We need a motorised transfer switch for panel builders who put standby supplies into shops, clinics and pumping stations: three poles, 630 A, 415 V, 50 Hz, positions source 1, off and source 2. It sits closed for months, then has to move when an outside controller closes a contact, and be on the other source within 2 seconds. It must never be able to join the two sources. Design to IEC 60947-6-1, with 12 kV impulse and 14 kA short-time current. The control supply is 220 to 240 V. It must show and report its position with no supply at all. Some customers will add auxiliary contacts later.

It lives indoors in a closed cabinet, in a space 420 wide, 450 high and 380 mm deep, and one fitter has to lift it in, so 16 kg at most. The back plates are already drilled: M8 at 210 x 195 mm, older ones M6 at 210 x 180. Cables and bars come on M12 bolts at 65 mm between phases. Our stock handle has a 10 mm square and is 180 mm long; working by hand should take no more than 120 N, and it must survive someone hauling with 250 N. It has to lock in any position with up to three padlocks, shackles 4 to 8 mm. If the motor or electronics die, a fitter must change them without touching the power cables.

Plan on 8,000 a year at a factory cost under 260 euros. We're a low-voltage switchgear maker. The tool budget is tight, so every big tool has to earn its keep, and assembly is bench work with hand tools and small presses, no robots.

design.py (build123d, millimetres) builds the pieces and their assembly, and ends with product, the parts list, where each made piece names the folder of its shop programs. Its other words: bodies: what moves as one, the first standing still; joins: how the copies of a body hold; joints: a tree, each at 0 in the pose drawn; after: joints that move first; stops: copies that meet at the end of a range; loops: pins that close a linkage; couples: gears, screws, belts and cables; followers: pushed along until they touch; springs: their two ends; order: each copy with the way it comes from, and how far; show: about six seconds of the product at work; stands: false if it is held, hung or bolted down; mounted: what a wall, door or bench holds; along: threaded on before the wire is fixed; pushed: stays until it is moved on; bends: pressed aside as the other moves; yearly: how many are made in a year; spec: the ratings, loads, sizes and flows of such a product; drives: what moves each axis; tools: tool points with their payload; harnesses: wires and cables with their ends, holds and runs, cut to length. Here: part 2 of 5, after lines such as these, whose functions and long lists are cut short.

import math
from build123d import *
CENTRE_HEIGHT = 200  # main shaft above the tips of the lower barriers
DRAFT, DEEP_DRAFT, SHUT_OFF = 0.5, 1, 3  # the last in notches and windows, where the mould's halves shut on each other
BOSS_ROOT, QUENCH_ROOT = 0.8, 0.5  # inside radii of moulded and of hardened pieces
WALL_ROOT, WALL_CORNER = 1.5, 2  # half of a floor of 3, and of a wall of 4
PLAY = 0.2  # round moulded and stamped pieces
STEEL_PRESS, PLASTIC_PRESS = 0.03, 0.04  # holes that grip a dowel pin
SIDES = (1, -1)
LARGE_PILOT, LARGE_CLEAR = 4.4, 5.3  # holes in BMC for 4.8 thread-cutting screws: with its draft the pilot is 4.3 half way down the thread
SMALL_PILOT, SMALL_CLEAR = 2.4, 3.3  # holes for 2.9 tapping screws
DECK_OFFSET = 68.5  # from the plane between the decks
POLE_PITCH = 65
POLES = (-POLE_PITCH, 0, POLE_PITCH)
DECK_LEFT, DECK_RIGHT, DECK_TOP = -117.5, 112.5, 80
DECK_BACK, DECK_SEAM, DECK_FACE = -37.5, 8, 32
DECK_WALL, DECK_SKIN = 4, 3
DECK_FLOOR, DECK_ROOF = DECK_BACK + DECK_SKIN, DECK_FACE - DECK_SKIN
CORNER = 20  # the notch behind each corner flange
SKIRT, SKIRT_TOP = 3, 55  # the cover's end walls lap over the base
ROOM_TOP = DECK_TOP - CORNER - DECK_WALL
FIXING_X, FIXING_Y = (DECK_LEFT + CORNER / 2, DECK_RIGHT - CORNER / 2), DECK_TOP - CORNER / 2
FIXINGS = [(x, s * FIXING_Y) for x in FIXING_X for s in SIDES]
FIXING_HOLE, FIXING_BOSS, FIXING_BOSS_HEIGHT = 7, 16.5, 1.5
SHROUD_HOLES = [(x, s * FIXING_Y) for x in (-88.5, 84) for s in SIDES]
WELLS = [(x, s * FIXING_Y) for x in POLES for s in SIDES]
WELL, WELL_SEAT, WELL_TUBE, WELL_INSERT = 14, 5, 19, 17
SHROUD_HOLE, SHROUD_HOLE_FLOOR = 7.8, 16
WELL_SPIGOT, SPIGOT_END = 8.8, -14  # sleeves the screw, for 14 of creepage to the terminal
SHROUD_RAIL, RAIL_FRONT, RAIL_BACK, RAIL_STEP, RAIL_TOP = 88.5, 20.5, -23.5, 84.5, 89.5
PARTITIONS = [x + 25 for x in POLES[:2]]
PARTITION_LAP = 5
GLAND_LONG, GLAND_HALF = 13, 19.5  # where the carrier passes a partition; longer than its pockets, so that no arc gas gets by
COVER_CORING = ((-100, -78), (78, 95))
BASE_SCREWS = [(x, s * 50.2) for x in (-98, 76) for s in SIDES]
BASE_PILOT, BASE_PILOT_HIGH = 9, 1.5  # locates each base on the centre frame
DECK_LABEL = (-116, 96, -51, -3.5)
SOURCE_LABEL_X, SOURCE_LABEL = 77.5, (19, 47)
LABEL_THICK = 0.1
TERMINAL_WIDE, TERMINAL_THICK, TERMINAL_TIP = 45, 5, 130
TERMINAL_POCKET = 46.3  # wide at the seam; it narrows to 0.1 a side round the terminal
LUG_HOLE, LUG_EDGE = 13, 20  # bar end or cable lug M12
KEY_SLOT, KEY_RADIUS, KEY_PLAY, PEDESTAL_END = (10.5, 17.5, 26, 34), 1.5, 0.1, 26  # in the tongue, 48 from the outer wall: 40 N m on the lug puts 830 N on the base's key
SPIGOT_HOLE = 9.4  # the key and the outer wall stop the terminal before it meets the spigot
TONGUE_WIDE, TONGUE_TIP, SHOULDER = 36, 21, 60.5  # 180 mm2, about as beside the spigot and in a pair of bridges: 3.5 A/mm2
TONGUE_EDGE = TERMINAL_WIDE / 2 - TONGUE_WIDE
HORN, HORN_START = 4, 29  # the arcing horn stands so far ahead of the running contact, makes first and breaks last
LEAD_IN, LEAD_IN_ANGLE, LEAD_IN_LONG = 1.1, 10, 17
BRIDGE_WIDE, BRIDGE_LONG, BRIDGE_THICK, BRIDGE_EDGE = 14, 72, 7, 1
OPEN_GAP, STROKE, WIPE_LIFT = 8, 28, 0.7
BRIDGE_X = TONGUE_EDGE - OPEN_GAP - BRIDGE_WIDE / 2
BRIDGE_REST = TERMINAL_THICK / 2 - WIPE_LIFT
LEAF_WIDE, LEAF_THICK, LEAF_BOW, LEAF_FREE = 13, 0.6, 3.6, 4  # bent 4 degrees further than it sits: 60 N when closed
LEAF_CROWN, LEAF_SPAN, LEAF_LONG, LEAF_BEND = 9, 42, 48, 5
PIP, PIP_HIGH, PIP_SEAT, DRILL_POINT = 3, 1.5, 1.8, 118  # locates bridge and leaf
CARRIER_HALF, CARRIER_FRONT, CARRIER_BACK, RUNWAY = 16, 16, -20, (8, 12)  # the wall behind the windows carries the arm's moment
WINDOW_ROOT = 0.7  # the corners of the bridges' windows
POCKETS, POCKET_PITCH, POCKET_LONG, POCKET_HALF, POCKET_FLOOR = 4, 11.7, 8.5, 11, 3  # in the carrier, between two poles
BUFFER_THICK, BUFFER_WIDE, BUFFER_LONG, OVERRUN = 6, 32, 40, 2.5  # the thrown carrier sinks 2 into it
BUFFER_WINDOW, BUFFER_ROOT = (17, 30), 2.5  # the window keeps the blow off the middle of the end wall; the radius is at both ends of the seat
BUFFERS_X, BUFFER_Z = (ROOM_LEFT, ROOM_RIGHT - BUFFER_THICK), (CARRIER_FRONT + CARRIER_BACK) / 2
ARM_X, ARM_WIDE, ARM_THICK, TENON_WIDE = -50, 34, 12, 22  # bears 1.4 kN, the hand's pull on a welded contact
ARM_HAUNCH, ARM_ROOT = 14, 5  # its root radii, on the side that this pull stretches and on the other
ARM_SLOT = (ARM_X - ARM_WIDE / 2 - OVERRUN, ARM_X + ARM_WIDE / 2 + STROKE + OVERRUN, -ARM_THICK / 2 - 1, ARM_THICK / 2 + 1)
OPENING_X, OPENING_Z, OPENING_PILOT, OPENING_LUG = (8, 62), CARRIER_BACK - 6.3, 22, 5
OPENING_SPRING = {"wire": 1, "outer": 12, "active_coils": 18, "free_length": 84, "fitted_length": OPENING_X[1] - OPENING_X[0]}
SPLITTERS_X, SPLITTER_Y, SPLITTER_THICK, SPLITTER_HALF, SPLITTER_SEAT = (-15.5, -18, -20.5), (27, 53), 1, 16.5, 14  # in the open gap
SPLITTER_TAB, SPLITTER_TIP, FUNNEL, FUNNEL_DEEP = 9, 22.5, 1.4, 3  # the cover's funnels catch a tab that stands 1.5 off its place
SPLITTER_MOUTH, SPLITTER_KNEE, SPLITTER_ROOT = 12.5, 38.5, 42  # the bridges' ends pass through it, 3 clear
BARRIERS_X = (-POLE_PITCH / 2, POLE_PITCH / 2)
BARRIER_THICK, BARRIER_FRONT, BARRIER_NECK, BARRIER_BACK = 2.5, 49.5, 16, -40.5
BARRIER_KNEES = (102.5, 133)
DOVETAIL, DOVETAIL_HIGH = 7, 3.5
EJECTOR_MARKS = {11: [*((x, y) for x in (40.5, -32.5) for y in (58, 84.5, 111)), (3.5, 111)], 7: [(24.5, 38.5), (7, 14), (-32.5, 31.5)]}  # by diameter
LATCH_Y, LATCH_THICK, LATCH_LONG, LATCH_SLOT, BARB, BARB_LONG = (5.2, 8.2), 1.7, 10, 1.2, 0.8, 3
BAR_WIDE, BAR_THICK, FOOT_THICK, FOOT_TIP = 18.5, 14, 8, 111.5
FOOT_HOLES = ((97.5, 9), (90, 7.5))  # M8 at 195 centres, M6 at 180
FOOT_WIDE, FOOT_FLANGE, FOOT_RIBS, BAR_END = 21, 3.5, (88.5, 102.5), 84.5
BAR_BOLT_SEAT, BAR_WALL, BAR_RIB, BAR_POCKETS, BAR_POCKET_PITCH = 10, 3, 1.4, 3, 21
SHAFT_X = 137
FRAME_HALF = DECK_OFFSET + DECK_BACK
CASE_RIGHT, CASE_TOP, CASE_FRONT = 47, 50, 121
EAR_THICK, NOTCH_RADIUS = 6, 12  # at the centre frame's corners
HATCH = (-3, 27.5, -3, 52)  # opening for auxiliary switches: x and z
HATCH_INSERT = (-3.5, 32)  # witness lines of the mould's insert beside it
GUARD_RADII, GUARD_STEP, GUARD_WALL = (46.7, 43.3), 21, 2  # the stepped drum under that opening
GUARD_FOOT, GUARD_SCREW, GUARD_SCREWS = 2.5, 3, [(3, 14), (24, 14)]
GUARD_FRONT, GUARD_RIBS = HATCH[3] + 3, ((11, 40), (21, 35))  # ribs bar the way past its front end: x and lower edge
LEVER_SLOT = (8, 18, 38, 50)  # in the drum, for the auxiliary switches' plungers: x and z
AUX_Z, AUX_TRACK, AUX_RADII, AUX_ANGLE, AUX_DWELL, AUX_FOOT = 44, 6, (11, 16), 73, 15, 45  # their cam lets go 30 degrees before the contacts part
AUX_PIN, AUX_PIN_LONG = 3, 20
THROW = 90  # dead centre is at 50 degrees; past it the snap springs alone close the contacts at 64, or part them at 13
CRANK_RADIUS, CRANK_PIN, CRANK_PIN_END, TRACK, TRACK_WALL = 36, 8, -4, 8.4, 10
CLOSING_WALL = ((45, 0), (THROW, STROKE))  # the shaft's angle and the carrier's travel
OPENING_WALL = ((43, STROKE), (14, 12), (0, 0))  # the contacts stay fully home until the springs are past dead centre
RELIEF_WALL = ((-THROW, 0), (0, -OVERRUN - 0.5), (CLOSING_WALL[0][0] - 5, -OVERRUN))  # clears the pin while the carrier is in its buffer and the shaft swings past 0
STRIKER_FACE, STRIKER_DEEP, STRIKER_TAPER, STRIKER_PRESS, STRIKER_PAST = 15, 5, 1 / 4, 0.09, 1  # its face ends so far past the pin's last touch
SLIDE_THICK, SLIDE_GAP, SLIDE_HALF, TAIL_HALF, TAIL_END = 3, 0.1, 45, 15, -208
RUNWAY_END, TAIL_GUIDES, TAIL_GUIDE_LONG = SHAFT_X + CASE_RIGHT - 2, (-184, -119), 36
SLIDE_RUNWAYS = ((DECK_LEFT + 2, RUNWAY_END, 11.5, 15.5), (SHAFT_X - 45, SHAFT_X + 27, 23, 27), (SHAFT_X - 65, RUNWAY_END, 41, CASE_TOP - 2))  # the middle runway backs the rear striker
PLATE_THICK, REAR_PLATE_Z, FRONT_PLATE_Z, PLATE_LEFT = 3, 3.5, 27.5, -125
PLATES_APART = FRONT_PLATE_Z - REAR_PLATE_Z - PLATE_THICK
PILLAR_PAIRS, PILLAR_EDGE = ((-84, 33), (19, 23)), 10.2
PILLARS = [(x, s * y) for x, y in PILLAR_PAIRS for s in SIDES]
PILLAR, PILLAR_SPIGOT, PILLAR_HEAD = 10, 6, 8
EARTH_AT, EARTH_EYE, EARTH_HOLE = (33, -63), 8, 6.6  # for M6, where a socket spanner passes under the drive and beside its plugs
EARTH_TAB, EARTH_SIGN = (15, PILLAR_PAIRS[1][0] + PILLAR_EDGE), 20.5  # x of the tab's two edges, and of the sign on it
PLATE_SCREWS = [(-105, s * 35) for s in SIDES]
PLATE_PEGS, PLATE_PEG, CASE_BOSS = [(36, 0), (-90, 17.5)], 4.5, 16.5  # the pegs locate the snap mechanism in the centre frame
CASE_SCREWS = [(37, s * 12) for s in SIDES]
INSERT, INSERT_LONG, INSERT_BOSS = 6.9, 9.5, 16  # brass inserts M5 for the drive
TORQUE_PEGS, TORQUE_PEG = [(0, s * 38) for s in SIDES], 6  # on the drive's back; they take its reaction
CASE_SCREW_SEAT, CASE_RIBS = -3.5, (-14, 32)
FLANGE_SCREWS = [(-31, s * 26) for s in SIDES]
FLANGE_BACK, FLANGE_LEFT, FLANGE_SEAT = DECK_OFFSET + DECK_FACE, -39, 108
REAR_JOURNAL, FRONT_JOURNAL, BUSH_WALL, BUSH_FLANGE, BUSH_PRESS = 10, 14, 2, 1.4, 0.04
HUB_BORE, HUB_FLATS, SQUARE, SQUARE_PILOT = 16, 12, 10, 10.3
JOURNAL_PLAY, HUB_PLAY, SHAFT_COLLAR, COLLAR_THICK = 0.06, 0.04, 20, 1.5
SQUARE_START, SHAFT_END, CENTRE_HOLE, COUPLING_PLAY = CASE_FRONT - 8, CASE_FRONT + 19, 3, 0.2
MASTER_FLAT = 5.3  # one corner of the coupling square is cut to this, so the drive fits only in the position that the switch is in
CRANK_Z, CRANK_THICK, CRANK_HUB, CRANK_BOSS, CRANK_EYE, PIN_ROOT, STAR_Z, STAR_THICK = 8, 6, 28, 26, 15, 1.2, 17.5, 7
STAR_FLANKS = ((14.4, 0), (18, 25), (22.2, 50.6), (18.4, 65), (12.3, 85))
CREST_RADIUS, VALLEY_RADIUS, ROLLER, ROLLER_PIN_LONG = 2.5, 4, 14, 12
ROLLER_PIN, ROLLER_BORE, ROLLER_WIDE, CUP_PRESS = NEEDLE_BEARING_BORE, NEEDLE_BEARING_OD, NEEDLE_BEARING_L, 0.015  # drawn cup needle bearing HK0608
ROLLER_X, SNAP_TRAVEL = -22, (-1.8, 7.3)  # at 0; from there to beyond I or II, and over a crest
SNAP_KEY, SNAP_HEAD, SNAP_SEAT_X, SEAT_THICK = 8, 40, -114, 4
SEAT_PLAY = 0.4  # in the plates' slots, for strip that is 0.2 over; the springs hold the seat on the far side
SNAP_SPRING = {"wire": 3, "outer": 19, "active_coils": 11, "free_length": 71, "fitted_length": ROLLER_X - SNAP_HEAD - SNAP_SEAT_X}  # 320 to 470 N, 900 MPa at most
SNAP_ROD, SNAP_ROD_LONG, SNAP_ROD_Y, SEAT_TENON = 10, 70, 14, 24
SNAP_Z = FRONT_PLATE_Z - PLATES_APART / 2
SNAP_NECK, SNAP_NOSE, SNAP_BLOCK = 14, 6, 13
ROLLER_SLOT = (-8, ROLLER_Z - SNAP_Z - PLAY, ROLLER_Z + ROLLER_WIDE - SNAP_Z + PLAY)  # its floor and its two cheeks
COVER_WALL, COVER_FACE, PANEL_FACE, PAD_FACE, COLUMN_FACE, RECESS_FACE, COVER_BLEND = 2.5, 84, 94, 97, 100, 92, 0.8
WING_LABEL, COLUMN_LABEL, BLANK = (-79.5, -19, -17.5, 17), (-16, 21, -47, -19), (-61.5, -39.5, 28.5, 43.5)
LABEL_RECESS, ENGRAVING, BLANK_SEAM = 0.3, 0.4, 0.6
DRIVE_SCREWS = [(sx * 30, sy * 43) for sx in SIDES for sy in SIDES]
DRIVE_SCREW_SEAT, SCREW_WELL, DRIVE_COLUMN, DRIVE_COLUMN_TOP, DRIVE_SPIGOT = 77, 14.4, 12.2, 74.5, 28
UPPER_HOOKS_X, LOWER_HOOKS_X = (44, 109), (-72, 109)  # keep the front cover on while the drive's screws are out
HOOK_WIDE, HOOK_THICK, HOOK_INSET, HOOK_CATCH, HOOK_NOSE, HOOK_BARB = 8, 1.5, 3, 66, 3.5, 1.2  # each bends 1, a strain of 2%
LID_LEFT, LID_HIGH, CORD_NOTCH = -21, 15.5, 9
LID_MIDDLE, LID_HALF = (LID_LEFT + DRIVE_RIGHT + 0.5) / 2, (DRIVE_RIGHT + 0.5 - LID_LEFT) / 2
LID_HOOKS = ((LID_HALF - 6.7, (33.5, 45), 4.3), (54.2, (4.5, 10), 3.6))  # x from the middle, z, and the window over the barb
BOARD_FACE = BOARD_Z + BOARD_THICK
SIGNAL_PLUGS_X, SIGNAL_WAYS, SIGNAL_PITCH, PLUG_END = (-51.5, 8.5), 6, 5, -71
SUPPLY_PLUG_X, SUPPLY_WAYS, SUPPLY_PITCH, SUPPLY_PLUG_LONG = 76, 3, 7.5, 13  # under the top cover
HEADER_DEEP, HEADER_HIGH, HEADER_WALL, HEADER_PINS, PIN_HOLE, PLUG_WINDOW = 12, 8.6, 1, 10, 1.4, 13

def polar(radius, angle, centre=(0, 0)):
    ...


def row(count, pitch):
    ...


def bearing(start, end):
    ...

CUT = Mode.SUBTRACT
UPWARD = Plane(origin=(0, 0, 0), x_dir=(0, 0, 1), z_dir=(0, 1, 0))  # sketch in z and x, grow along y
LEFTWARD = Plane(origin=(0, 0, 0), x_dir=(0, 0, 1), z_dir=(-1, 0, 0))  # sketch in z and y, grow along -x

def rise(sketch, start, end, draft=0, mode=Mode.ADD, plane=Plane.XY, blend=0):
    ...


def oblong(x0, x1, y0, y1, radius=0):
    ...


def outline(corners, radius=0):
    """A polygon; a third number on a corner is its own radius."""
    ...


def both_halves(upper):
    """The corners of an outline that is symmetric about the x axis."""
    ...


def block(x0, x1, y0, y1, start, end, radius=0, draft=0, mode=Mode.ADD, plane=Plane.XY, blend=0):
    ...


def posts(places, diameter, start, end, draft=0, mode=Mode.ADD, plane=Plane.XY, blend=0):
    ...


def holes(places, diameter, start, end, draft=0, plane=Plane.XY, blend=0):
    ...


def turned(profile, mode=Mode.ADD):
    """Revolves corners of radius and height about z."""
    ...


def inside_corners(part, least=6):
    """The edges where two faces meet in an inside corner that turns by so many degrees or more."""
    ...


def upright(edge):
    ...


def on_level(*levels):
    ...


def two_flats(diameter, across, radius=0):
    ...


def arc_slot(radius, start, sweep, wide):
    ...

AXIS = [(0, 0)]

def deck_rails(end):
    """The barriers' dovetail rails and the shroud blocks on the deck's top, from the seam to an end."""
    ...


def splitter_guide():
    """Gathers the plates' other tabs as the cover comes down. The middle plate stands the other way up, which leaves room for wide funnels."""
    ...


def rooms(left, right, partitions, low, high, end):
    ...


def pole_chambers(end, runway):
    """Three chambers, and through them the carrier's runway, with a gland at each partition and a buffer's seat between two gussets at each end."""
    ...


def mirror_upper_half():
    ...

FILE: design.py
def make_deck_cover():
    half, land, notch, runway = TERMINAL_WIDE / 2, TERMINAL_POCKET / 2 - PLAY, DECK_TOP - CORNER, CARRIER_FRONT + PLAY / 2
    flange_screws = [(SHAFT_X + x, y) for x, y in FLANGE_SCREWS]
    with BuildPart() as cover:
        block(DECK_LEFT, DECK_RIGHT, -DECK_TOP, DECK_TOP, DECK_SEAM, DECK_FACE, 1.5, DRAFT)
        fillet(cover.edges().group_by(Axis.Z)[-1], 0.8)
        for x, out in ((DECK_LEFT, -1), (DECK_RIGHT, 1)):
            block(x - out * SKIRT, x, -SKIRT_TOP, SKIRT_TOP, DECK_SEAM, DECK_BACK + PLAY, draft=DRAFT)
        # Pole chambers, and the lands that hold the terminals down
        pole_chambers(DECK_ROOF, runway)
        for x in PARTITIONS:
            block(x - DECK_WALL / 2 - PLAY, x + 0.1, 1.7 - ROOM_TOP, ROOM_TOP - 1.7, DECK_SEAM, DECK_SEAM + PARTITION_LAP + PLAY, draft=DRAFT, mode=CUT)
            block(x - GLAND_LONG, x + 5, -CARRIER_HALF - 0.3, CARRIER_HALF + 0.3, DECK_SEAM, runway, draft=DRAFT, mode=CUT)
        rooms(POLES[0], POLES[-1], BARRIERS_X, notch + 1.5, DECK_TOP - DECK_WALL, DECK_ROOF)
        for left, right in COVER_CORING:
            block(left, right, notch + 1.5, DECK_TOP - DECK_WALL, DECK_SEAM, DECK_SEAM + 5, 2, DRAFT, CUT)
        for x in POLES:
            for y in (ROOM_TOP, DECK_TOP - DECK_WALL):
                block(x - land, x + land, y, y + DECK_WALL, DECK_SEAM, TERMINAL_THICK / 2, draft=SHUT_OFF)
            block(x - half + PLAY, x + TONGUE_EDGE - 2.7, ROOM_TOP + 0.4, notch - 0.4, TERMINAL_THICK / 2, PLAY - TERMINAL_THICK / 2, draft=DRAFT)  # screens the terminal's shoulder from the arc
        posts(WELLS[::2], WELL_TUBE, DECK_ROOF, TERMINAL_THICK / 2, DRAFT)
        posts(WELLS[::2], WELL_SPIGOT, TERMINAL_THICK / 2, SPIGOT_END, DRAFT)
        posts(flange_screws, 10, DECK_ROOF, 16, DRAFT)
        holes(flange_screws, LARGE_PILOT, DECK_FACE, 19, DRAFT)
        # Face
        posts(FIXINGS[::2], FIXING_BOSS, DECK_FACE, DECK_FACE + FIXING_BOSS_HEIGHT, 5)
        for x, y in FIXINGS[::2]:
            block(x - 3.5, x + 3.5, y + 6.5, y + 10, DECK_FACE, DECK_FACE + 2, 1, mode=CUT)
            block(x + math.copysign(6.5, x), x + math.copysign(10, x), y - 3.5, y + 3.5, DECK_FACE, DECK_FACE + 2, 1, mode=CUT)
        holes(FIXINGS[::2], FIXING_HOLE + 0.2, DECK_FACE + FIXING_BOSS_HEIGHT, DECK_SEAM, DRAFT)
        holes(SHROUD_HOLES[::2], SHROUD_HOLE, DECK_FACE, SHROUD_HOLE_FLOOR, DRAFT)
        holes(WELLS[::2], WELL, DECK_FACE, WELL_SEAT, DRAFT)
        holes(WELLS[::2], WELL + 1, DECK_FACE, DECK_FACE - 1, 45)
        holes(WELLS[::2], LARGE_CLEAR + PLAY, WELL_SEAT, SPIGOT_END, DRAFT)
        for x, y in WELLS[::2]:  # witness lines of the mould's inserts
            block(x - WELL_INSERT / 2, x + WELL_INSERT / 2, y - WELL_INSERT / 2, DECK_TOP, DECK_FACE - 0.1, DECK_FACE, mode=CUT)
        guide = splitter_guide()
        add([Pos(x, 0) * guide for x in POLES] + [deck_rails(RAIL_FRONT)])
        mirror_upper_half()
    return cover.part


def terminal_plan():
    half, tip = TERMINAL_WIDE / 2, TERMINAL_TIP - FIXING_Y
    shoulder, tongue = SHOULDER - FIXING_Y, TONGUE_TIP - FIXING_Y
    with BuildSketch() as plan:
        horn = [(TONGUE_EDGE, HORN_START + HORN - FIXING_Y), (TONGUE_EDGE + HORN, HORN_START - FIXING_Y), (TONGUE_EDGE + HORN, tongue)]
        add(outline([(half, tongue), (half, tip), (-half, tip), (-half, shoulder), (TONGUE_EDGE, shoulder), *horn], 2.5))
        with Locations((0, tip - LUG_EDGE)):
            Circle(LUG_HOLE / 2, mode=CUT)
        Circle(SPIGOT_HOLE / 2, mode=CUT)
        add(Pos(0, -FIXING_Y) * oblong(*KEY_SLOT, KEY_RADIUS), mode=CUT)
    return plan.sketch


def make_terminal():
    """Origin in the hole for the cover's spigot. The outer end takes a bar end or cable lug M12."""
    face, tongue = TERMINAL_THICK / 2, TONGUE_TIP - FIXING_Y
    run = LEAD_IN / math.tan(math.radians(LEAD_IN_ANGLE))
    with BuildPart() as terminal:
        rise(terminal_plan(), -face, face)
        for s in SIDES:  # lead-in for the bridges
            bevel = [(s * (face - LEAD_IN), TONGUE_EDGE), (s * face, TONGUE_EDGE + run), (s * face, TONGUE_EDGE)]
            rise(outline(bevel), tongue, tongue + LEAD_IN_LONG, mode=CUT, plane=UPWARD)
    return terminal.part


def make_contact_bridge():
    """Its round edges ride up the tongues' lead-ins."""
    seat = (PIP + PLAY) / 2
    with BuildPart() as bridge:
        block(0, BRIDGE_THICK, -BRIDGE_WIDE / 2, BRIDGE_WIDE / 2, -BRIDGE_LONG / 2, BRIDGE_LONG / 2, BRIDGE_EDGE, plane=UPWARD)
        turned([(0, 0), (seat, 0), (seat, PIP_SEAT), (0, PIP_SEAT + seat / math.tan(math.radians(DRILL_POINT / 2)))], CUT)
    return bridge.part


def make_contact_spring():
    """Its crown bears on the carrier, its feet on the bridge, over the two contacts."""
    low, high = LEAF_THICK / 2, LEAF_BOW + LEAF_THICK / 2
    path = [(LEAF_CROWN / 2, high), (LEAF_SPAN / 2, low), (LEAF_LONG / 2, low)]
    with BuildPart() as leaf:
        with BuildSketch(Plane.YZ):
            with BuildLine():
                FilletPolyline([(-y, z) for y, z in path[::-1]] + path, radius=LEAF_BEND + LEAF_THICK / 2)
            trace(line_width=LEAF_THICK)
        extrude(amount=LEAF_WIDE / 2, both=True)
        block(-LEAF_WIDE / 2, LEAF_WIDE / 2, -LEAF_LONG / 2, LEAF_LONG / 2, 0, 2 * high, 1, mode=Mode.INTERSECT)
        holes(AXIS, PIP + PLAY, 0, 2 * high)
    return leaf.part


def make_contact_carrier():
    """Parted at y = 0; each pole has two windows with a web between them."""
    left, right, shoulder = BUFFERS_X[0] + BUFFER_THICK, BUFFERS_X[1] - STROKE, SLIDE_GAP + SLIDE_THICK - DECK_OFFSET
    roof = BRIDGE_REST + BRIDGE_THICK + LEAF_BOW + LEAF_THICK
    foot = [(shoulder, ARM_WIDE / 2), (shoulder, TENON_WIDE / 2), (shoulder - SLIDE_THICK + 0.1, TENON_WIDE / 2)]
    arm = [(CARRIER_BACK, ARM_X + ARM_WIDE / 2, ARM_HAUNCH), *[(z, ARM_X + u) for z, u in foot], *[(z, ARM_X - u) for z, u in foot[::-1]], (CARRIER_BACK, ARM_X - ARM_WIDE / 2, ARM_ROOT)]
    seat, tip = OPENING_X[0], OPENING_Z - OPENING_SPRING["outer"] / 2
    lug = [(CARRIER_BACK, seat), (tip, seat), (tip, seat - OPENING_LUG), (CARRIER_BACK, seat - OPENING_LUG, OPENING_LUG)]
    side = [(CARRIER_FRONT, left), (CARRIER_FRONT, right), (CARRIER_BACK, right), *lug, *arm, (CARRIER_BACK, left)]
    with BuildPart() as carrier:
        block(CARRIER_BACK, CARRIER_FRONT, left, right, 0, CARRIER_HALF, draft=DRAFT, plane=UPWARD)
        rise(outline(side), 0, ARM_THICK / 2, DRAFT, plane=UPWARD)
        for x in POLES:
            middle, half = x + BRIDGE_X, BRIDGE_WIDE / 2 + 0.25
            lean = CARRIER_HALF * math.tan(math.radians(DRAFT))
            for s in SIDES:
                block(s * (BRIDGE_REST - lean), s * (roof + lean), middle - half, middle + half, CARRIER_HALF, 0, WINDOW_ROOT, DRAFT, CUT, UPWARD)
        for middle in [x + BRIDGE_X + POLE_PITCH / 2 + u for x in POLES for u in row(POCKETS, POCKET_PITCH)][:-2]:  # pockets lengthen the creepage between poles
            block(-POCKET_HALF, POCKET_HALF, middle - POCKET_LONG / 2, middle + POCKET_LONG / 2, CARRIER_HALF, POCKET_FLOOR, 2, DRAFT, CUT, UPWARD, 1)
        mirror(about=Plane.XZ)
        posts([(OPENING_Z, 0)], 9.4, 1 - OPENING_X[0], -OPENING_PILOT - OPENING_X[0], plane=LEFTWARD)  # pilot of the opening spring
        pips = [(x + BRIDGE_X, 0) for x in POLES]
        for s in SIDES:
            posts(pips, PIP, 0, s * (BRIDGE_REST + PIP_HIGH))
            posts(pips, PIP, s * (roof + 1), s * (roof - 1.2))
    return carrier.part


def make_carrier_buffer():
    """Takes what is left of the throw at each end of the carrier's stroke."""
    with BuildPart() as buffer:
        with BuildSketch():
            RectangleRounded(BUFFER_WIDE, BUFFER_LONG, 1)
            RectangleRounded(*BUFFER_WINDOW, 3, mode=CUT)
        extrude(amount=BUFFER_THICK)
    return buffer.part


def make_splitter_plate():
    """Its legs straddle the ends of a pair of bridges, so that the arc starts inside the notch and is drawn to its root."""
    knee, root, long = (y - SPLITTER_Y[0] for y in (SPLITTER_KNEE, SPLITTER_ROOT, SPLITTER_Y[1]))
    notch = both_halves([(0, SPLITTER_MOUTH), (knee, SPLITTER_MOUTH), (root, 1.5)])
    inner_tab = [(0, -SPLITTER_TIP), (SPLITTER_TAB, -SPLITTER_TIP), (SPLITTER_TAB, 0.8 - SPLITTER_HALF), (SPLITTER_TAB + 3, -SPLITTER_HALF), (long, -SPLITTER_HALF)]
    with BuildPart() as plate:
        rise(outline(notch + inner_tab + [(long - u, -v) for u, v in inner_tab], 0.6), -SPLITTER_THICK / 2, SPLITTER_THICK / 2)
    return plate.part


def make_phase_barrier():
    """Lies flat: x toward the front of the switch, y from the deck's top. The base's rail is clasped between two barbs; the rear one is ramped, so a pull frees it forward."""
    half, top = BARRIER_THICK / 2, CENTRE_HEIGHT - DECK_TOP
    low, high = (y - DECK_TOP for y in BARRIER_KNEES)
    with BuildPart() as barrier:
        rise(outline([(BARRIER_BACK, 0, 0), (BARRIER_NECK, 0, 0), (BARRIER_NECK, low), (BARRIER_FRONT, high), (BARRIER_FRONT, top), (BARRIER_BACK, top)], 2), -half, half)
        foot = [(DOVETAIL / 2, 0), (DOVETAIL / 2, 0.6), (half, DOVETAIL_HIGH)]
        rise(outline(foot + [(-z, y) for z, y in foot[::-1]]), -BARRIER_NECK, -BARRIER_BACK, plane=LEFTWARD)
        for s, ledge in ((1, DECK_SEAM + 0.1), (-1, RAIL_BACK - 0.1)):  # sprung latches
            root, tip = ledge - s * LATCH_LONG, ledge + s * BARB_LONG
            block(root, tip + s * LATCH_SLOT, LATCH_Y[0] - LATCH_SLOT, LATCH_Y[1] + LATCH_SLOT, -half, half, mode=CUT)
            barb = [(half, ledge), (half + BARB, ledge + min(s, 0) * BARB), (half + BARB, ledge + s * (BARB + 0.3)), (half - 0.2, tip)]
            latch = [(-half, root), (half, root), *barb, (half - LATCH_THICK, tip), (half - LATCH_THICK, root + 2 * s)]
            rise(outline(latch), *LATCH_Y, plane=UPWARD)
        for s in SIDES:
            for diameter, marks in EJECTOR_MARKS.items():
                holes(marks, diameter, s * half, s * (half - 0.1))
    return barrier.part


def make_mounting_bar():
    """A keyhole foot at each end, for M8 or M6 bolts into the back plate."""
    half, wing, bolt = BAR_WIDE / 2 - 1, FOOT_WIDE / 2, [(0, FIXING_Y)]
    keyhole, shoulder = [(0, y) for y, _ in FOOT_HOLES], FOOT_TIP - 3.5
    with BuildPart() as bar:
        with BuildSketch(mode=Mode.PRIVATE) as plan:
            with BuildLine():
                ThreePointArc((half, shoulder), (0, FOOT_TIP), (-half, shoulder))
                Polyline((-half, shoulder), (-half, -2), (half, -2), (half, shoulder))
            make_face()
        rise(plan.sketch, 0, BAR_THICK, DRAFT)
        with BuildSketch(mode=Mode.PRIVATE) as washer_room:
            add(oblong(-wing, wing, BAR_END, FOOT_TIP + 2))
            with Locations(keyhole[1]):
                Circle(half + 0.7)
        rise(washer_room.sketch, BAR_THICK, FOOT_THICK, DRAFT, CUT)
        flange = [(half + 1, -2), (half + 1, BAR_END - 2), (wing, FOOT_RIBS[0] + 1), (wing, shoulder - 0.5)]
        rise(outline(flange + [(-x, y) for x, y in flange[::-1]]), 0, FOOT_FLANGE, DRAFT)
        for y in FOOT_RIBS:
            gusset = [(FOOT_FLANGE - 1, wing - 0.5), (FOOT_FLANGE, wing - 0.5), (FOOT_THICK - 0.3, half - 0.3)]
            rise(outline(gusset + [(z, -x) for z, x in gusset[::-1]]), y - 0.6, y + 0.6, plane=UPWARD)
        holes([(0, FOOT_TIP - 5)], 5.5, FOOT_THICK, FOOT_THICK - 0.15)  # date insert
        # Cored from the back
        block(2.5 - half, half - 2.5, FOOT_HOLES[0][0], FOOT_TIP - 4, 0, FOOT_THICK - BAR_WALL, 2, DRAFT, CUT)
        posts(keyhole[:1], FOOT_HOLES[0][1] + 5, FOOT_THICK - BAR_WALL, 0, DRAFT)
        for deep, ring in ((FOOT_THICK - BAR_WALL, FOOT_HOLES[1][1] / 2 + 2.8), (BAR_BOLT_SEAT, half + 3.2)):  # its flanks hold the bolt's head
            with BuildSketch(mode=Mode.PRIVATE) as pocket:
                add(oblong(-5.25, 5.25, FIXING_Y - 6.2, FOOT_HOLES[1][0] - ring * 0.8))
                with Locations(keyhole[1]):
                    Circle(ring, mode=CUT)
            rise(pocket.sketch, 0, deep, DRAFT, CUT)
        for k in range(BAR_POCKETS):
            block(BAR_WALL - half, half - BAR_WALL, k * BAR_POCKET_PITCH + BAR_RIB / 2, (k + 1) * BAR_POCKET_PITCH - BAR_RIB / 2, 0, BAR_THICK - BAR_WALL, 1, DRAFT, CUT, blend=BOSS_ROOT)
        for y, diameter in FOOT_HOLES:
            holes([(0, y)], diameter + 0.1, FOOT_THICK, 0, DRAFT)
        holes(bolt, 6.6, BAR_THICK, BAR_BOLT_SEAT, DRAFT)
        mirror_upper_half()
    return bar.part


def label(x0, x1, y0, y1):
    with BuildPart() as film:
        with BuildSketch():
            RectangleRounded(x1 - x0 - 0.6, y1 - y0 - 0.6, 1.2)
        extrude(amount=LABEL_THICK)
    return film.part


def make_deck_label():
    return label(*DECK_LABEL)


def make_serial_label():
    return label(*WING_LABEL)


def make_rating_label():
    return label(*COLUMN_LABEL)


def make_source_label():
    with BuildPart() as film:
        with BuildSketch() as plan:
            Rectangle(*SOURCE_LABEL)
            chamfer(plan.vertices(), 3)
        extrude(amount=LABEL_THICK)
    return film.part


# ---- Centre frame and snap mechanism
def frame_plan(inset, notched=True):
    left, right, top, notch = DECK_LEFT + inset, DECK_RIGHT - inset, DECK_TOP - inset, DECK_TOP - CORNER - inset
    case, end, (corner, step) = CASE_TOP - inset, SHAFT_X + CASE_RIGHT - inset, (2.5, 1.5) if inset else (1.5, 2.5)
    upper = [(left, notch), (left + CORNER, notch, NOTCH_RADIUS + inset), (left + CORNER, top), (right - CORNER, top), (right - CORNER, notch, NOTCH_RADIUS + inset), (right, notch)]
    return outline(both_halves([*(upper if notched else [(left, top), (right, top)]), (right, case, step), (end, case, 2)]), corner)


def hatch_insert():
    block(*(SHAFT_X + x for x in HATCH_INSERT), CASE_TOP - 0.1, CASE_TOP + 2, FRAME_HALF, -FRAME_HALF, draft=-DRAFT, mode=CUT)


def corner_notch(x, y):
    """Takes a corner of the centre frame down to its ear."""
    inner, outer = ((x + math.copysign(CORNER, x) * f, y + math.copysign(CORNER, y) * f) for f in (-0.5, 3))
    with BuildPart() as notch:
        block(inner[0], outer[0], inner[1], outer[1], FRAME_HALF, EAR_THICK - FRAME_HALF, NOTCH_RADIUS, DRAFT, blend=BOSS_ROOT)
    return notch.part


def hatch_plan(end):
    """One half of the opening for auxiliary switches, in z and x, from the case's seam to an end."""
    mouth = FRAME_HALF + math.copysign(1, FRAME_HALF - end)
    return outline([(mouth, HATCH[0] - 0.3, 0), (end, HATCH[0]), (end, HATCH[1]), (mouth, HATCH[1] + 0.3, 0)], 2)

def make_centre_frame():
    """A tub between the decks; its right end is the rear half of the mechanism case. Origin at the middle pole."""
    floor, bed = DECK_SKIN - FRAME_HALF, -SLIDE_THICK - 2 * SLIDE_GAP
    case_screws, plate_screws, pegs = ([(SHAFT_X + x, y) for x, y in places] for places in (CASE_SCREWS, PLATE_SCREWS, PLATE_PEGS))
    with BuildPart() as frame:
        rise(frame_plan(0, notched=False), FRAME_HALF, -FRAME_HALF, DRAFT)
        rise(frame_plan(DECK_WALL), FRAME_HALF, floor, DRAFT, CUT)
        # Runways and guides of the cam slides, and screw bosses, all rounded into the walls and the floor
        for s in SIDES:
            for start, end, inner, outer in SLIDE_RUNWAYS:
                block(start, end, s * inner, s * outer, floor, bed, WALL_ROOT, DRAFT)
            for start in TAIL_GUIDES:
                block(SHAFT_X + start, SHAFT_X + start + TAIL_GUIDE_LONG, s * (TAIL_HALF - 0.1), s * (TAIL_HALF + 5.5), floor, REAR_PLATE_Z, draft=DRAFT)
            for x in PARTITIONS:
                block(x - 2, x + 2, s * (TAIL_HALF - 1), s * (DECK_TOP - 2), floor, bed - 1, draft=DRAFT)
        for post, corner in zip(BASE_SCREWS[:2], FIXINGS):  # webs tie the left posts to the wall
            rise(Pos(*post) * Rot(0, 0, bearing(post, corner)) * oblong(0, 11, -4, 4), floor, FRAME_HALF, DRAFT)
        posts(BASE_SCREWS, 14, floor, FRAME_HALF, DRAFT)
        posts(plate_screws, 12.5, floor, REAR_PLATE_Z, DRAFT)
        posts(case_screws, CASE_BOSS, floor, REAR_PLATE_Z, DRAFT)
        block(pegs[0][0] - 4, RUNWAY_END, case_screws[1][1], case_screws[0][1], floor, REAR_PLATE_Z, draft=DRAFT)
        fillet(inside_corners(frame.part).filter_by(upright), WALL_CORNER)
        fillet(inside_corners(frame.part).filter_by(on_level(floor)), WALL_ROOT)
        add([corner_notch(x, y) for x, y in FIXINGS], mode=CUT)
        holes(FIXINGS, FIXING_HOLE, -FRAME_HALF, EAR_THICK - FRAME_HALF, DRAFT)
        rise(Pos(0, SHAFT_X) * hatch_plan(HATCH[2]), CASE_TOP - 6, CASE_TOP + 1, mode=CUT, plane=UPWARD)
        block(SHAFT_X + EARTH_TAB[0] - 0.5, SHAFT_X + EARTH_TAB[1] + 0.5, -CASE_TOP - 1, DECK_WALL + 1 - CASE_TOP, FRAME_HALF, FRONT_PLATE_Z - 0.5, draft=SHUT_OFF, mode=CUT)  # way of the earth tab
        hatch_insert()
        # Ways of the carrier's arm and the crank pin, pegs and screw holes
        block(*ARM_SLOT, floor, -FRAME_HALF, draft=DRAFT, mode=CUT)
        rise(Pos(SHAFT_X, 0) * arc_slot(CRANK_RADIUS, 180 - THROW, 2 * THROW, TRACK + 1), bed, CRANK_PIN_END - 1, DRAFT, CUT)
        posts(pegs, PLATE_PEG, REAR_PLATE_Z, REAR_PLATE_Z + PLATE_THICK - PLAY, DRAFT, blend=0.5)
        for s in SIDES:
            holes(BASE_SCREWS, BASE_PILOT + PLAY, s * FRAME_HALF, s * (FRAME_HALF - BASE_PILOT_HIGH - PLAY), 5)
            holes(BASE_SCREWS, LARGE_PILOT, s * FRAME_HALF, s * (FRAME_HALF - 18), DRAFT)
        holes(plate_screws, LARGE_PILOT, REAR_PLATE_Z, -15, DRAFT)
        holes(case_screws, 10.4, -FRAME_HALF, CASE_SCREW_SEAT, DRAFT)
        holes(case_screws, LARGE_CLEAR, CASE_SCREW_SEAT, REAR_PLATE_Z, DRAFT)
    return frame.part


def flange_recess():
    """Leaves the mechanism cover a flange on the front deck."""
    with BuildPart() as recess:
        block(2 * FLANGE_LEFT, DECK_RIGHT - SHAFT_X + PLAY + 0.6, -CASE_TOP - 5, CASE_TOP + 5, FRAME_HALF - CASE_FRONT, FLANGE_BACK - CASE_FRONT, draft=DRAFT)
    return recess.part


def make_mechanism_cover():
    """Origin on the main shaft, in the face that carries the drive."""
    left, rim, flange = DECK_RIGHT - SHAFT_X + PLAY, FRAME_HALF - CASE_FRONT, FLANGE_BACK - CASE_FRONT
    plate = REAR_PLATE_Z + PLATE_THICK - CASE_FRONT
    with BuildPart() as cover:
        block(FLANGE_LEFT, CASE_RIGHT, -CASE_TOP, CASE_TOP, rim, 0, 2, DRAFT)
        add(flange_recess(), mode=CUT)
        block(left + DECK_WALL, CASE_RIGHT - DECK_WALL, DECK_WALL - CASE_TOP, CASE_TOP - DECK_WALL, rim, -DECK_WALL, 2, DRAFT, CUT, blend=1)
        rise(Pos(-CASE_FRONT, 0) * hatch_plan(HATCH[3]), CASE_TOP - 6, CASE_TOP + 1, mode=CUT, plane=UPWARD)
        # Bosses
        posts(CASE_SCREWS, 11, -DECK_WALL, plate, DRAFT)
        for x, y in CASE_SCREWS:
            block(x, CASE_RIGHT - 2, y - 4, y + 4, -DECK_WALL, rim, draft=DRAFT)
        holes(CASE_SCREWS, LARGE_PILOT, plate, plate + 18, DRAFT)
        for s in SIDES:  # ribs that end in tabs inside the centre frame's rim
            for x in CASE_RIBS:
                block(x - 2, x + 2, s * (CASE_TOP - 8), s * (CASE_TOP - 2), -DECK_WALL, rim, draft=DRAFT)
                block(x - 1.2, x + 1.2, s * (CASE_TOP - 7.2), s * (CASE_TOP - DECK_WALL - 0.15), rim, rim - 3, draft=5)
        for x, edge in GUARD_RIBS:
            block(x - 1.7, x + 1.7, edge, CASE_TOP - 2, -DECK_WALL, GUARD_FRONT + 0.5 - CASE_FRONT, draft=DRAFT)
        for x, y in DRIVE_SCREWS[:2]:
            block(x - INSERT_BOSS / 2, x + INSERT_BOSS / 2, y - math.copysign(INSERT_BOSS / 2 + 1, y), math.copysign(CASE_TOP - 1.5, y), -DECK_WALL, -19, 3, DRAFT)
        holes(DRIVE_SCREWS, INSERT + 0.1, 0, -INSERT_LONG, DRAFT)
        holes(DRIVE_SCREWS, INSERT - 0.4, -INSERT_LONG, -16, 1)
        holes(FLANGE_SCREWS, 10.4, 0, FLANGE_SEAT - CASE_FRONT, DRAFT)
        holes(FLANGE_SCREWS, LARGE_CLEAR, FLANGE_SEAT - CASE_FRONT, flange, DRAFT)
        block(FLANGE_LEFT + 4, left, -17, 17, 0, flange + DECK_WALL, 2, DRAFT, CUT, blend=1)
        # One boss centres the cover on the main shaft and the drive on the cover
        well = SQUARE_START - CASE_FRONT - 0.5
        posts(AXIS, DRIVE_SPIGOT + 2 * DECK_SKIN, -DECK_WALL, well - DECK_WALL, DRAFT)
        holes(AXIS, DRIVE_SPIGOT + PLAY, 0, well, DRAFT)
        holes(AXIS, FRONT_JOURNAL + PLAY, well, well - DECK_WALL, DRAFT)
        holes(TORQUE_PEGS, TORQUE_PEG + 0.3, 0, -DECK_WALL, DRAFT)
    return cover.part


def make_crank_guard():
    """A stepped drum under the opening for auxiliary switches; it keeps fingers from crank and cam slides, and lets their plungers through to the auxiliary cam. Origin on the main shaft."""
    (wide, narrow), wall = (2 * radius for radius in GUARD_RADII), GUARD_WALL
    back, plate, front = REAR_PLATE_Z + PLATE_THICK + PLAY, FRONT_PLATE_Z + PLATE_THICK, GUARD_FRONT
    left, right, ledge = HATCH[0] + 2 * PLAY, HATCH[1] - 2 * PLAY, (SLIDE_HALF + 0.3, GUARD_RADII[0] + PLAY)
    with BuildPart() as guard:
        posts(AXIS, wide, back, GUARD_STEP, DRAFT)
        posts(AXIS, narrow, GUARD_STEP, front, DRAFT)
        block(left - 1, right + 1, 0, ledge[1], back, back + wall, draft=DRAFT)
        block(left - 1, left + wall, 0, GUARD_RADII[0] - 2 * PLAY, GUARD_STEP, HATCH[3] - 2, draft=DRAFT)
        block(right - wall - 2 * PLAY, right + 1, 0, ledge[0], back, front, draft=DRAFT)
        holes(AXIS, wide - 2 * wall, back, GUARD_STEP - wall, DRAFT, blend=0.6)
        # The foot on the front plate, and a ledge over the cam slides
        holes(AXIS, narrow - 2 * wall, GUARD_STEP - wall, plate, DRAFT, blend=0.6)
        holes(AXIS, narrow - 2 * wall, front, plate + GUARD_FOOT, DRAFT, blend=0.6)
        block(left, right, GUARD_SCREWS[0][1] - 5, CASE_TOP, back, front, 2, DRAFT, Mode.INTERSECT)
        block(left, right, *ledge, back, HATCH[2] + 2, draft=DRAFT)
        holes(GUARD_SCREWS, SMALL_CLEAR, plate + GUARD_FOOT, plate)
        block(*LEVER_SLOT[2:], *LEVER_SLOT[:2], AUX_RADII[1], CASE_TOP, mode=CUT, plane=UPWARD)
    return guard.part


def auxiliary_cam_blank():
    base, lobe = AUX_RADII
    with BuildPart() as cam:
        for s in SIDES:
            middle = AUX_ANGLE - s * THROW
            with BuildSketch(mode=Mode.PRIVATE) as plan:
                with BuildLine():
                    ThreePointArc(*(polar(base, middle + a) for a in (AUX_FOOT, 180, -AUX_FOOT)))
                    ThreePointArc(*(polar(lobe, middle + a) for a in row(3, AUX_DWELL)))
                    for side in SIDES:
                        Line(polar(base, middle + side * AUX_FOOT), polar(lobe, middle + side * AUX_DWELL))
                make_face()
            rise(plan.sketch, 0, s * AUX_TRACK, DRAFT)
            rise(arc_slot((base + lobe) / 2 - 2, middle - AUX_DWELL, 2 * AUX_DWELL, 3.5), s * AUX_TRACK, s * 2, DRAFT, CUT)
            holes(AXIS, FRONT_JOURNAL + PLAY, s * AUX_TRACK, 0, DRAFT)
    return cam.part


def make_auxiliary_cam():
    """One track for I and one for II; origin on its cross pin."""
    with BuildPart() as cam:
        add(auxiliary_cam_blank())
        holes(AXIS, AUX_PIN, -AUX_RADII[1], AUX_RADII[1], plane=UPWARD)
    return cam.part


def pin_in_slide(angle, travel):
    return polar(CRANK_RADIUS, 180 + angle, (-travel, 0))


def striker_place():
    first, last = (pin_in_slide(*stage) for stage in CLOSING_WALL)
    return Pos(*last) * Rot(0, 0, bearing(last, first) - 90) * Pos(TRACK / 2, STRIKER_FACE / 2 - STRIKER_PAST)


def striker_plan(face, ahead=0, corner=2):
    """A dovetail; its notch runs on past the face and has tighter corners, so that only the flanks and the back bear."""
    return outline(both_halves([(-ahead, face / 2 - ahead * STRIKER_TAPER), (STRIKER_DEEP, face / 2 + STRIKER_DEEP * STRIKER_TAPER, corner)]))


def make_striker():
    """The hard face of the track that takes the crank pin's closing blow."""
    with BuildPart() as striker:
        rise(striker_plan(STRIKER_FACE + STRIKER_PRESS), 0, SLIDE_THICK)
    return striker.part


def make_cam_slide():
    """The crank pin closes the deck by the striker in the window's right wall and opens it by the left wall; between them it runs free while the springs are charged. The arc's outer wall holds the deck open."""
    closing, opening, relief = ([pin_in_slide(*stage) for stage in wall] for wall in (CLOSING_WALL, OPENING_WALL, RELIEF_WALL))
    left, right = round(opening[0][0] - TRACK / 2 - TRACK_WALL), round(striker_place().position.X + STRIKER_DEEP + TRACK_WALL)
    with BuildPart() as slide:
        rise(outline([(TAIL_END, -TAIL_HALF), (left - 6, -TAIL_HALF), (left, -TAIL_HALF - 6), (left, 12 - SLIDE_HALF), (left + 17, -SLIDE_HALF), (right, -SLIDE_HALF),
                      (right, 26), (9, 26), (9, SLIDE_HALF), (-26, SLIDE_HALF), (-61, TAIL_HALF), (TAIL_END, TAIL_HALF)], 3), 0, SLIDE_THICK)
        with BuildSketch():
            with BuildLine():
                Polyline(*opening)
                ThreePointArc(opening[-1], pin_in_slide(-THROW / 2, 0), relief[0])
                ThreePointArc(*relief)
                Polyline(relief[-1], *closing)
                RadiusArc(closing[-1], opening[0], CRANK_RADIUS)
            make_face()
            offset(amount=TRACK / 2)
            add(striker_place() * striker_plan(STRIKER_FACE, 1, 1.5))
            with Locations((ARM_X - SHAFT_X, 0)):
                RectangleRounded(TENON_WIDE + 0.1, ARM_THICK + 1.4, 0.6)
        extrude(amount=SLIDE_THICK, dir=(0, 0, 1), mode=CUT)
    return slide.part


def plate_holes(journal, outside, inside):
    holes(AXIS, journal + 2 * BUSH_WALL, outside, inside)
    holes(PILLARS, PILLAR_SPIGOT, outside, inside)
    holes(PILLARS, PILLAR_HEAD, outside, (outside + inside) / 2, 45)
    block(SNAP_SEAT_X - SEAT_THICK, SNAP_SEAT_X + SEAT_PLAY, -SEAT_TENON / 2 - 0.05, SEAT_TENON / 2 + 0.05, outside, inside, mode=CUT)


def make_rear_plate():
    """The ends of the arc stop the crank pin at I and II."""
    with BuildPart() as plate:
        rise(outline(both_halves([(PLATE_LEFT, 43), (-52, 43), (-44, SLIDE_HALF), (8, SLIDE_HALF), (42.3, 22)]), 3), 0, PLATE_THICK)
        rise(arc_slot(CRANK_RADIUS, 180.3 - THROW, 2 * THROW - 0.6, TRACK), 0, PLATE_THICK, mode=CUT)
        plate_holes(REAR_JOURNAL, 0, PLATE_THICK)
        holes(PLATE_SCREWS + CASE_SCREWS, LARGE_CLEAR, 0, PLATE_THICK)
        holes(PLATE_PEGS[:1], PLATE_PEG + 0.1, 0, PLATE_THICK)
        with BuildSketch():
            with Locations(PLATE_PEGS[1]):
                SlotCenterToCenter(1.5, PLATE_PEG + 0.1)
        extrude(amount=PLATE_THICK, mode=CUT)
        for x, y in CASE_SCREWS:
            block(x, CASE_RIGHT, y - LARGE_CLEAR / 2, y + LARGE_CLEAR / 2, 0, PLATE_THICK, mode=CUT)
    return plate.part


def make_front_plate():
    """Its tab comes out under the case and takes the protective earth."""
    (left, wide), (right, narrow), waist = *PILLAR_PAIRS, 28
    rear_ears = [(PLATE_LEFT, waist), (left - 11, waist), (left - 11, wide + 11), (left + 10, wide + 11), (left + 18, waist)]
    front_ears = [(right - 16, waist), (right - 11, narrow + PILLAR_EDGE), (right + PILLAR_EDGE, narrow + PILLAR_EDGE, PILLAR_EDGE)]
    ears, (x, y) = rear_ears + front_ears, EARTH_AT
    low, high = y - EARTH_EYE, y + EARTH_EYE
    earth_tab = [(EARTH_TAB[1], high), (x + EARTH_EYE, high), (x + EARTH_EYE, low), (EARTH_TAB[0], low), (EARTH_TAB[0], -narrow - PILLAR_EDGE)]
    with BuildPart() as plate:
        rise(outline(ears + earth_tab + both_halves(ears)[len(ears) + 1:], 3), 0, PLATE_THICK)
        plate_holes(FRONT_JOURNAL, PLATE_THICK, 0)
        holes(GUARD_SCREWS, GUARD_SCREW, 0, PLATE_THICK)
        holes([EARTH_AT], EARTH_HOLE, 0, PLATE_THICK)
        with BuildSketch(Plane.XY.offset(PLATE_THICK)):  # the sign for protective earth
            with Locations((EARTH_SIGN, y)):
                Circle(4.5)
                Circle(3.9, mode=CUT)
                Rectangle(0.6, 3.2, align=(Align.CENTER, Align.MIN))
            for k, long in enumerate((5, 3.2, 1.4)):
                with Locations((EARTH_SIGN, y - 1.3 * k)):
                    Rectangle(long, 0.6)
        extrude(amount=-ENGRAVING, mode=CUT)
        near, far = ROLLER_X - 5 - SNAP_TRAVEL[0], ROLLER_X - SNAP_HEAD - SNAP_TRAVEL[1]
        block(far, near, -SNAP_KEY / 2 - 0.1, SNAP_KEY / 2 + 0.1, 0, PLATE_THICK, 1, mode=CUT)  # guides the snap slide
    return plate.part


def make_pillar():
    end, flare = PLATES_APART / 2 + PLATE_THICK, (PILLAR_HEAD - PILLAR_SPIGOT) / 2
    with BuildPart() as pillar:
        turned(both_halves([(0, end), (PILLAR_HEAD / 2, end), (PILLAR_SPIGOT / 2, end - flare), (PILLAR_SPIGOT / 2, PLATES_APART / 2), (PILLAR / 2, PLATES_APART / 2)]))
    return pillar.part


def plate_bush(journal):
    bore, seat = journal / 2, journal / 2 + BUSH_WALL + BUSH_PRESS / 2
    with BuildPart() as bush:
        turned([(bore, BUSH_FLANGE), (bore + 4, BUSH_FLANGE), (bore + 4, 0), (seat, 0), (seat, -PLATE_THICK), (bore, -PLATE_THICK)])
    return bush.part


def make_rear_bush():
    return plate_bush(REAR_JOURNAL)


def make_front_bush():
    return plate_bush(FRONT_JOURNAL)


def coupling_corners(play):
    """The square of the coupling, with its master flat."""
    side = (SQUARE - play) / 2
    cut = (MASTER_FLAT - play / 2) * math.sqrt(2) - side
    return [(-side, side), (cut, side), (side, cut), (side, -side), (-side, -side)]


def make_main_shaft():
    collar, end = STAR_Z + STAR_THICK, SHAFT_END
    rear, hub, front = (REAR_JOURNAL - JOURNAL_PLAY) / 2, (HUB_BORE - HUB_PLAY) / 2, (FRONT_JOURNAL - JOURNAL_PLAY) / 2
    flat, out = (HUB_FLATS - HUB_PLAY) / 2, SHAFT_COLLAR / 2
    with BuildPart() as shaft:
        turned([(0, REAR_PLATE_Z), (rear - 0.4, REAR_PLATE_Z), (rear, REAR_PLATE_Z + 0.4), (rear, CRANK_Z), (hub - 0.4, CRANK_Z), (hub, CRANK_Z + 0.4), (hub, collar), (out, collar),
                (out, collar + COLLAR_THICK), (front, collar + COLLAR_THICK), (front, end - 1.5), (front - 1.5, end),
                (CENTRE_HOLE * math.tan(math.radians(30)), end), (0, end - CENTRE_HOLE)])
        for s in SIDES:
            block(-out, out, s * flat, s * out, CRANK_Z, collar, mode=CUT)
        with BuildSketch(Plane.XY.offset(SQUARE_START)):
            Circle(out)
            add(outline(coupling_corners(COUPLING_PLAY)), mode=CUT)
        extrude(amount=end - SQUARE_START, mode=CUT)
        holes([(AUX_Z, 0)], AUX_PIN, -out, out, plane=UPWARD)
    return shaft.part


def make_crank():
    """One piece with its pin, which reaches through both cam slides."""
    pin, hub, eye = (-CRANK_RADIUS, 0), CRANK_HUB / 2, CRANK_EYE / 2
    flank = math.degrees(math.acos((eye - hub) / CRANK_RADIUS))
    with BuildPart() as crank:
        with BuildSketch():
            with BuildLine():
                ThreePointArc(*(polar(hub, a) for a in (flank, 0, -flank)))
                ThreePointArc(*(polar(eye, a, pin) for a in (flank, 180, -flank)))
                for s in SIDES:
                    Line(polar(hub, s * flank), polar(eye, s * flank, pin))
            make_face()
        extrude(amount=CRANK_THICK, dir=(0, 0, 1))
        posts(AXIS, CRANK_BOSS, CRANK_THICK, STAR_Z - CRANK_Z)
        fillet(crank.edges().filter_by(lambda edge: edge.is_closed).sort_by(Axis.Z)[0], BOSS_ROOT)
        rise(two_flats(HUB_BORE, HUB_FLATS), 0, STAR_Z - CRANK_Z, mode=CUT)
        posts([pin], CRANK_PIN, 0, CRANK_PIN_END - CRANK_Z)
        fillet(crank.edges().filter_by(lambda edge: edge.is_closed).sort_by_distance((*pin, 0))[0], PIN_ROOT)
    return crank.part


def make_star_cam():
    """A valley for 0 between two crests, the dead centres; the flanks beyond them press the crank pin on its stops at I and II."""
    back, end = STAR_FLANKS[-1]
    with BuildPart() as star:
        with BuildSketch() as plan:
            with BuildLine():
                for s in SIDES:
                    flanks = [polar(radius, 180 + s * angle) for radius, angle in STAR_FLANKS]
                    ThreePointArc(*flanks[:3])
                    ThreePointArc(*flanks[2:])
                ThreePointArc(polar(back, 180 - end), (back, 0), polar(back, 180 + end))
            make_face()
            valleys = plan.vertices().sort_by_distance((0, 0, 0))[:3]
            fillet(valleys, VALLEY_RADIUS)
            fillet(plan.vertices().sort_by_distance((0, 0, 0))[-2:], CREST_RADIUS)
        extrude(amount=STAR_THICK, dir=(0, 0, 1))
        rise(two_flats(HUB_BORE, HUB_FLATS), 0, STAR_THICK, mode=CUT)
    return star.part


def snap_slide_blank():
    face, under = PLATES_APART / 2 - 0.1, CRANK_Z + CRANK_THICK + 0.4 - SNAP_Z
    with BuildPart() as blank:
        block(2 - SNAP_HEAD, SNAP_NOSE, -SNAP_NECK / 2, SNAP_NECK / 2, under, face, 4.5)
        block(-SNAP_HEAD, SNAP_BLOCK - SNAP_HEAD, -24, 24, -face, face, 2)
        block(2 - SNAP_HEAD, -5.5, -SNAP_KEY / 2, SNAP_KEY / 2, face, face + PLATE_THICK, 1.5)
    return blank.part


def make_snap_slide():
    """Origin on the roller's axis, level with the springs."""
    with BuildPart() as slide:
        add(snap_slide_blank())
        block(ROLLER_SLOT[0], SNAP_NOSE, -SNAP_NECK, SNAP_NECK, *ROLLER_SLOT[1:], mode=CUT)
        holes(AXIS, ROLLER_PIN - STEEL_PRESS, -PLATES_APART, PLATES_APART)
        holes([(0, s * SNAP_ROD_Y) for s in SIDES], SNAP_ROD - STEEL_PRESS, SNAP_HEAD, SNAP_HEAD - SNAP_BLOCK, plane=LEFTWARD)
    return slide.part


def tube(outer, inner, long):
    with BuildPart() as part:
        with BuildSketch():
            Circle(outer / 2)
            Circle(inner / 2, mode=CUT)
        extrude(amount=long)
    return part.part


def make_roller():
    return tube(ROLLER, ROLLER_BORE - CUP_PRESS, ROLLER_WIDE)


def make_spring_seat():
    half = PLATES_APART / 2
    with BuildPart() as seat:
        block(-half, half, -25, 25, 0, SEAT_THICK, 2)
        block(-half - PLATE_THICK, half + PLATE_THICK, -SEAT_TENON / 2, SEAT_TENON / 2, 0, SEAT_THICK, 1)
        holes([(0, s * SNAP_ROD_Y) for s in SIDES], SNAP_ROD + 0.3, 0, SEAT_THICK)
    return seat.part


def coil(spring):
    return tube(spring["outer"], spring["outer"] - 2 * spring["wire"], spring["fitted_length"])


def make_opening_spring():
    """Kicks the carrier through the track's lost motion as the contacts part, and holds the open deck on its stop."""
    return coil(OPENING_SPRING)


def make_snap_spring():
    return coil(SNAP_SPRING)


# ---- Drive: housings
def plug_window(x, ways, pitch):
    half = ways * pitch / 2 + 0.3
    return (BOARD_FACE, BOARD_FACE + PLUG_WINDOW, x - half, x + half)


def hook_window(x):
    return (HOOK_CATCH - HOOK_NOSE, HOOK_CATCH + PLAY, x - HOOK_WIDE / 2 - PLAY, x + HOOK_WIDE / 2 + PLAY)


def lower_windows():
    """In the housing's bottom wall, from z to z and x to x."""
    return [plug_window(x, SIGNAL_WAYS, SIGNAL_PITCH) for x in SIGNAL_PLUGS_X] + [hook_window(x) for x in LOWER_HOOKS_X]


def upper_windows():
    taper = (LID_HIGH - COVER_WALL) * math.tan(math.radians(SHUT_OFF)) - PLAY  # of the top cover's hooks
    slots = [(span[0] + taper, span[1] - taper, LID_MIDDLE + s * (x + 0.1), LID_MIDDLE + s * (x - 2.8)) for x, span, _ in LID_HOOKS for s in SIDES]
    return [plug_window(SUPPLY_PLUG_X, SUPPLY_WAYS, SUPPLY_PITCH), *slots, *(hook_window(x) for x in UPPER_HOOKS_X)]
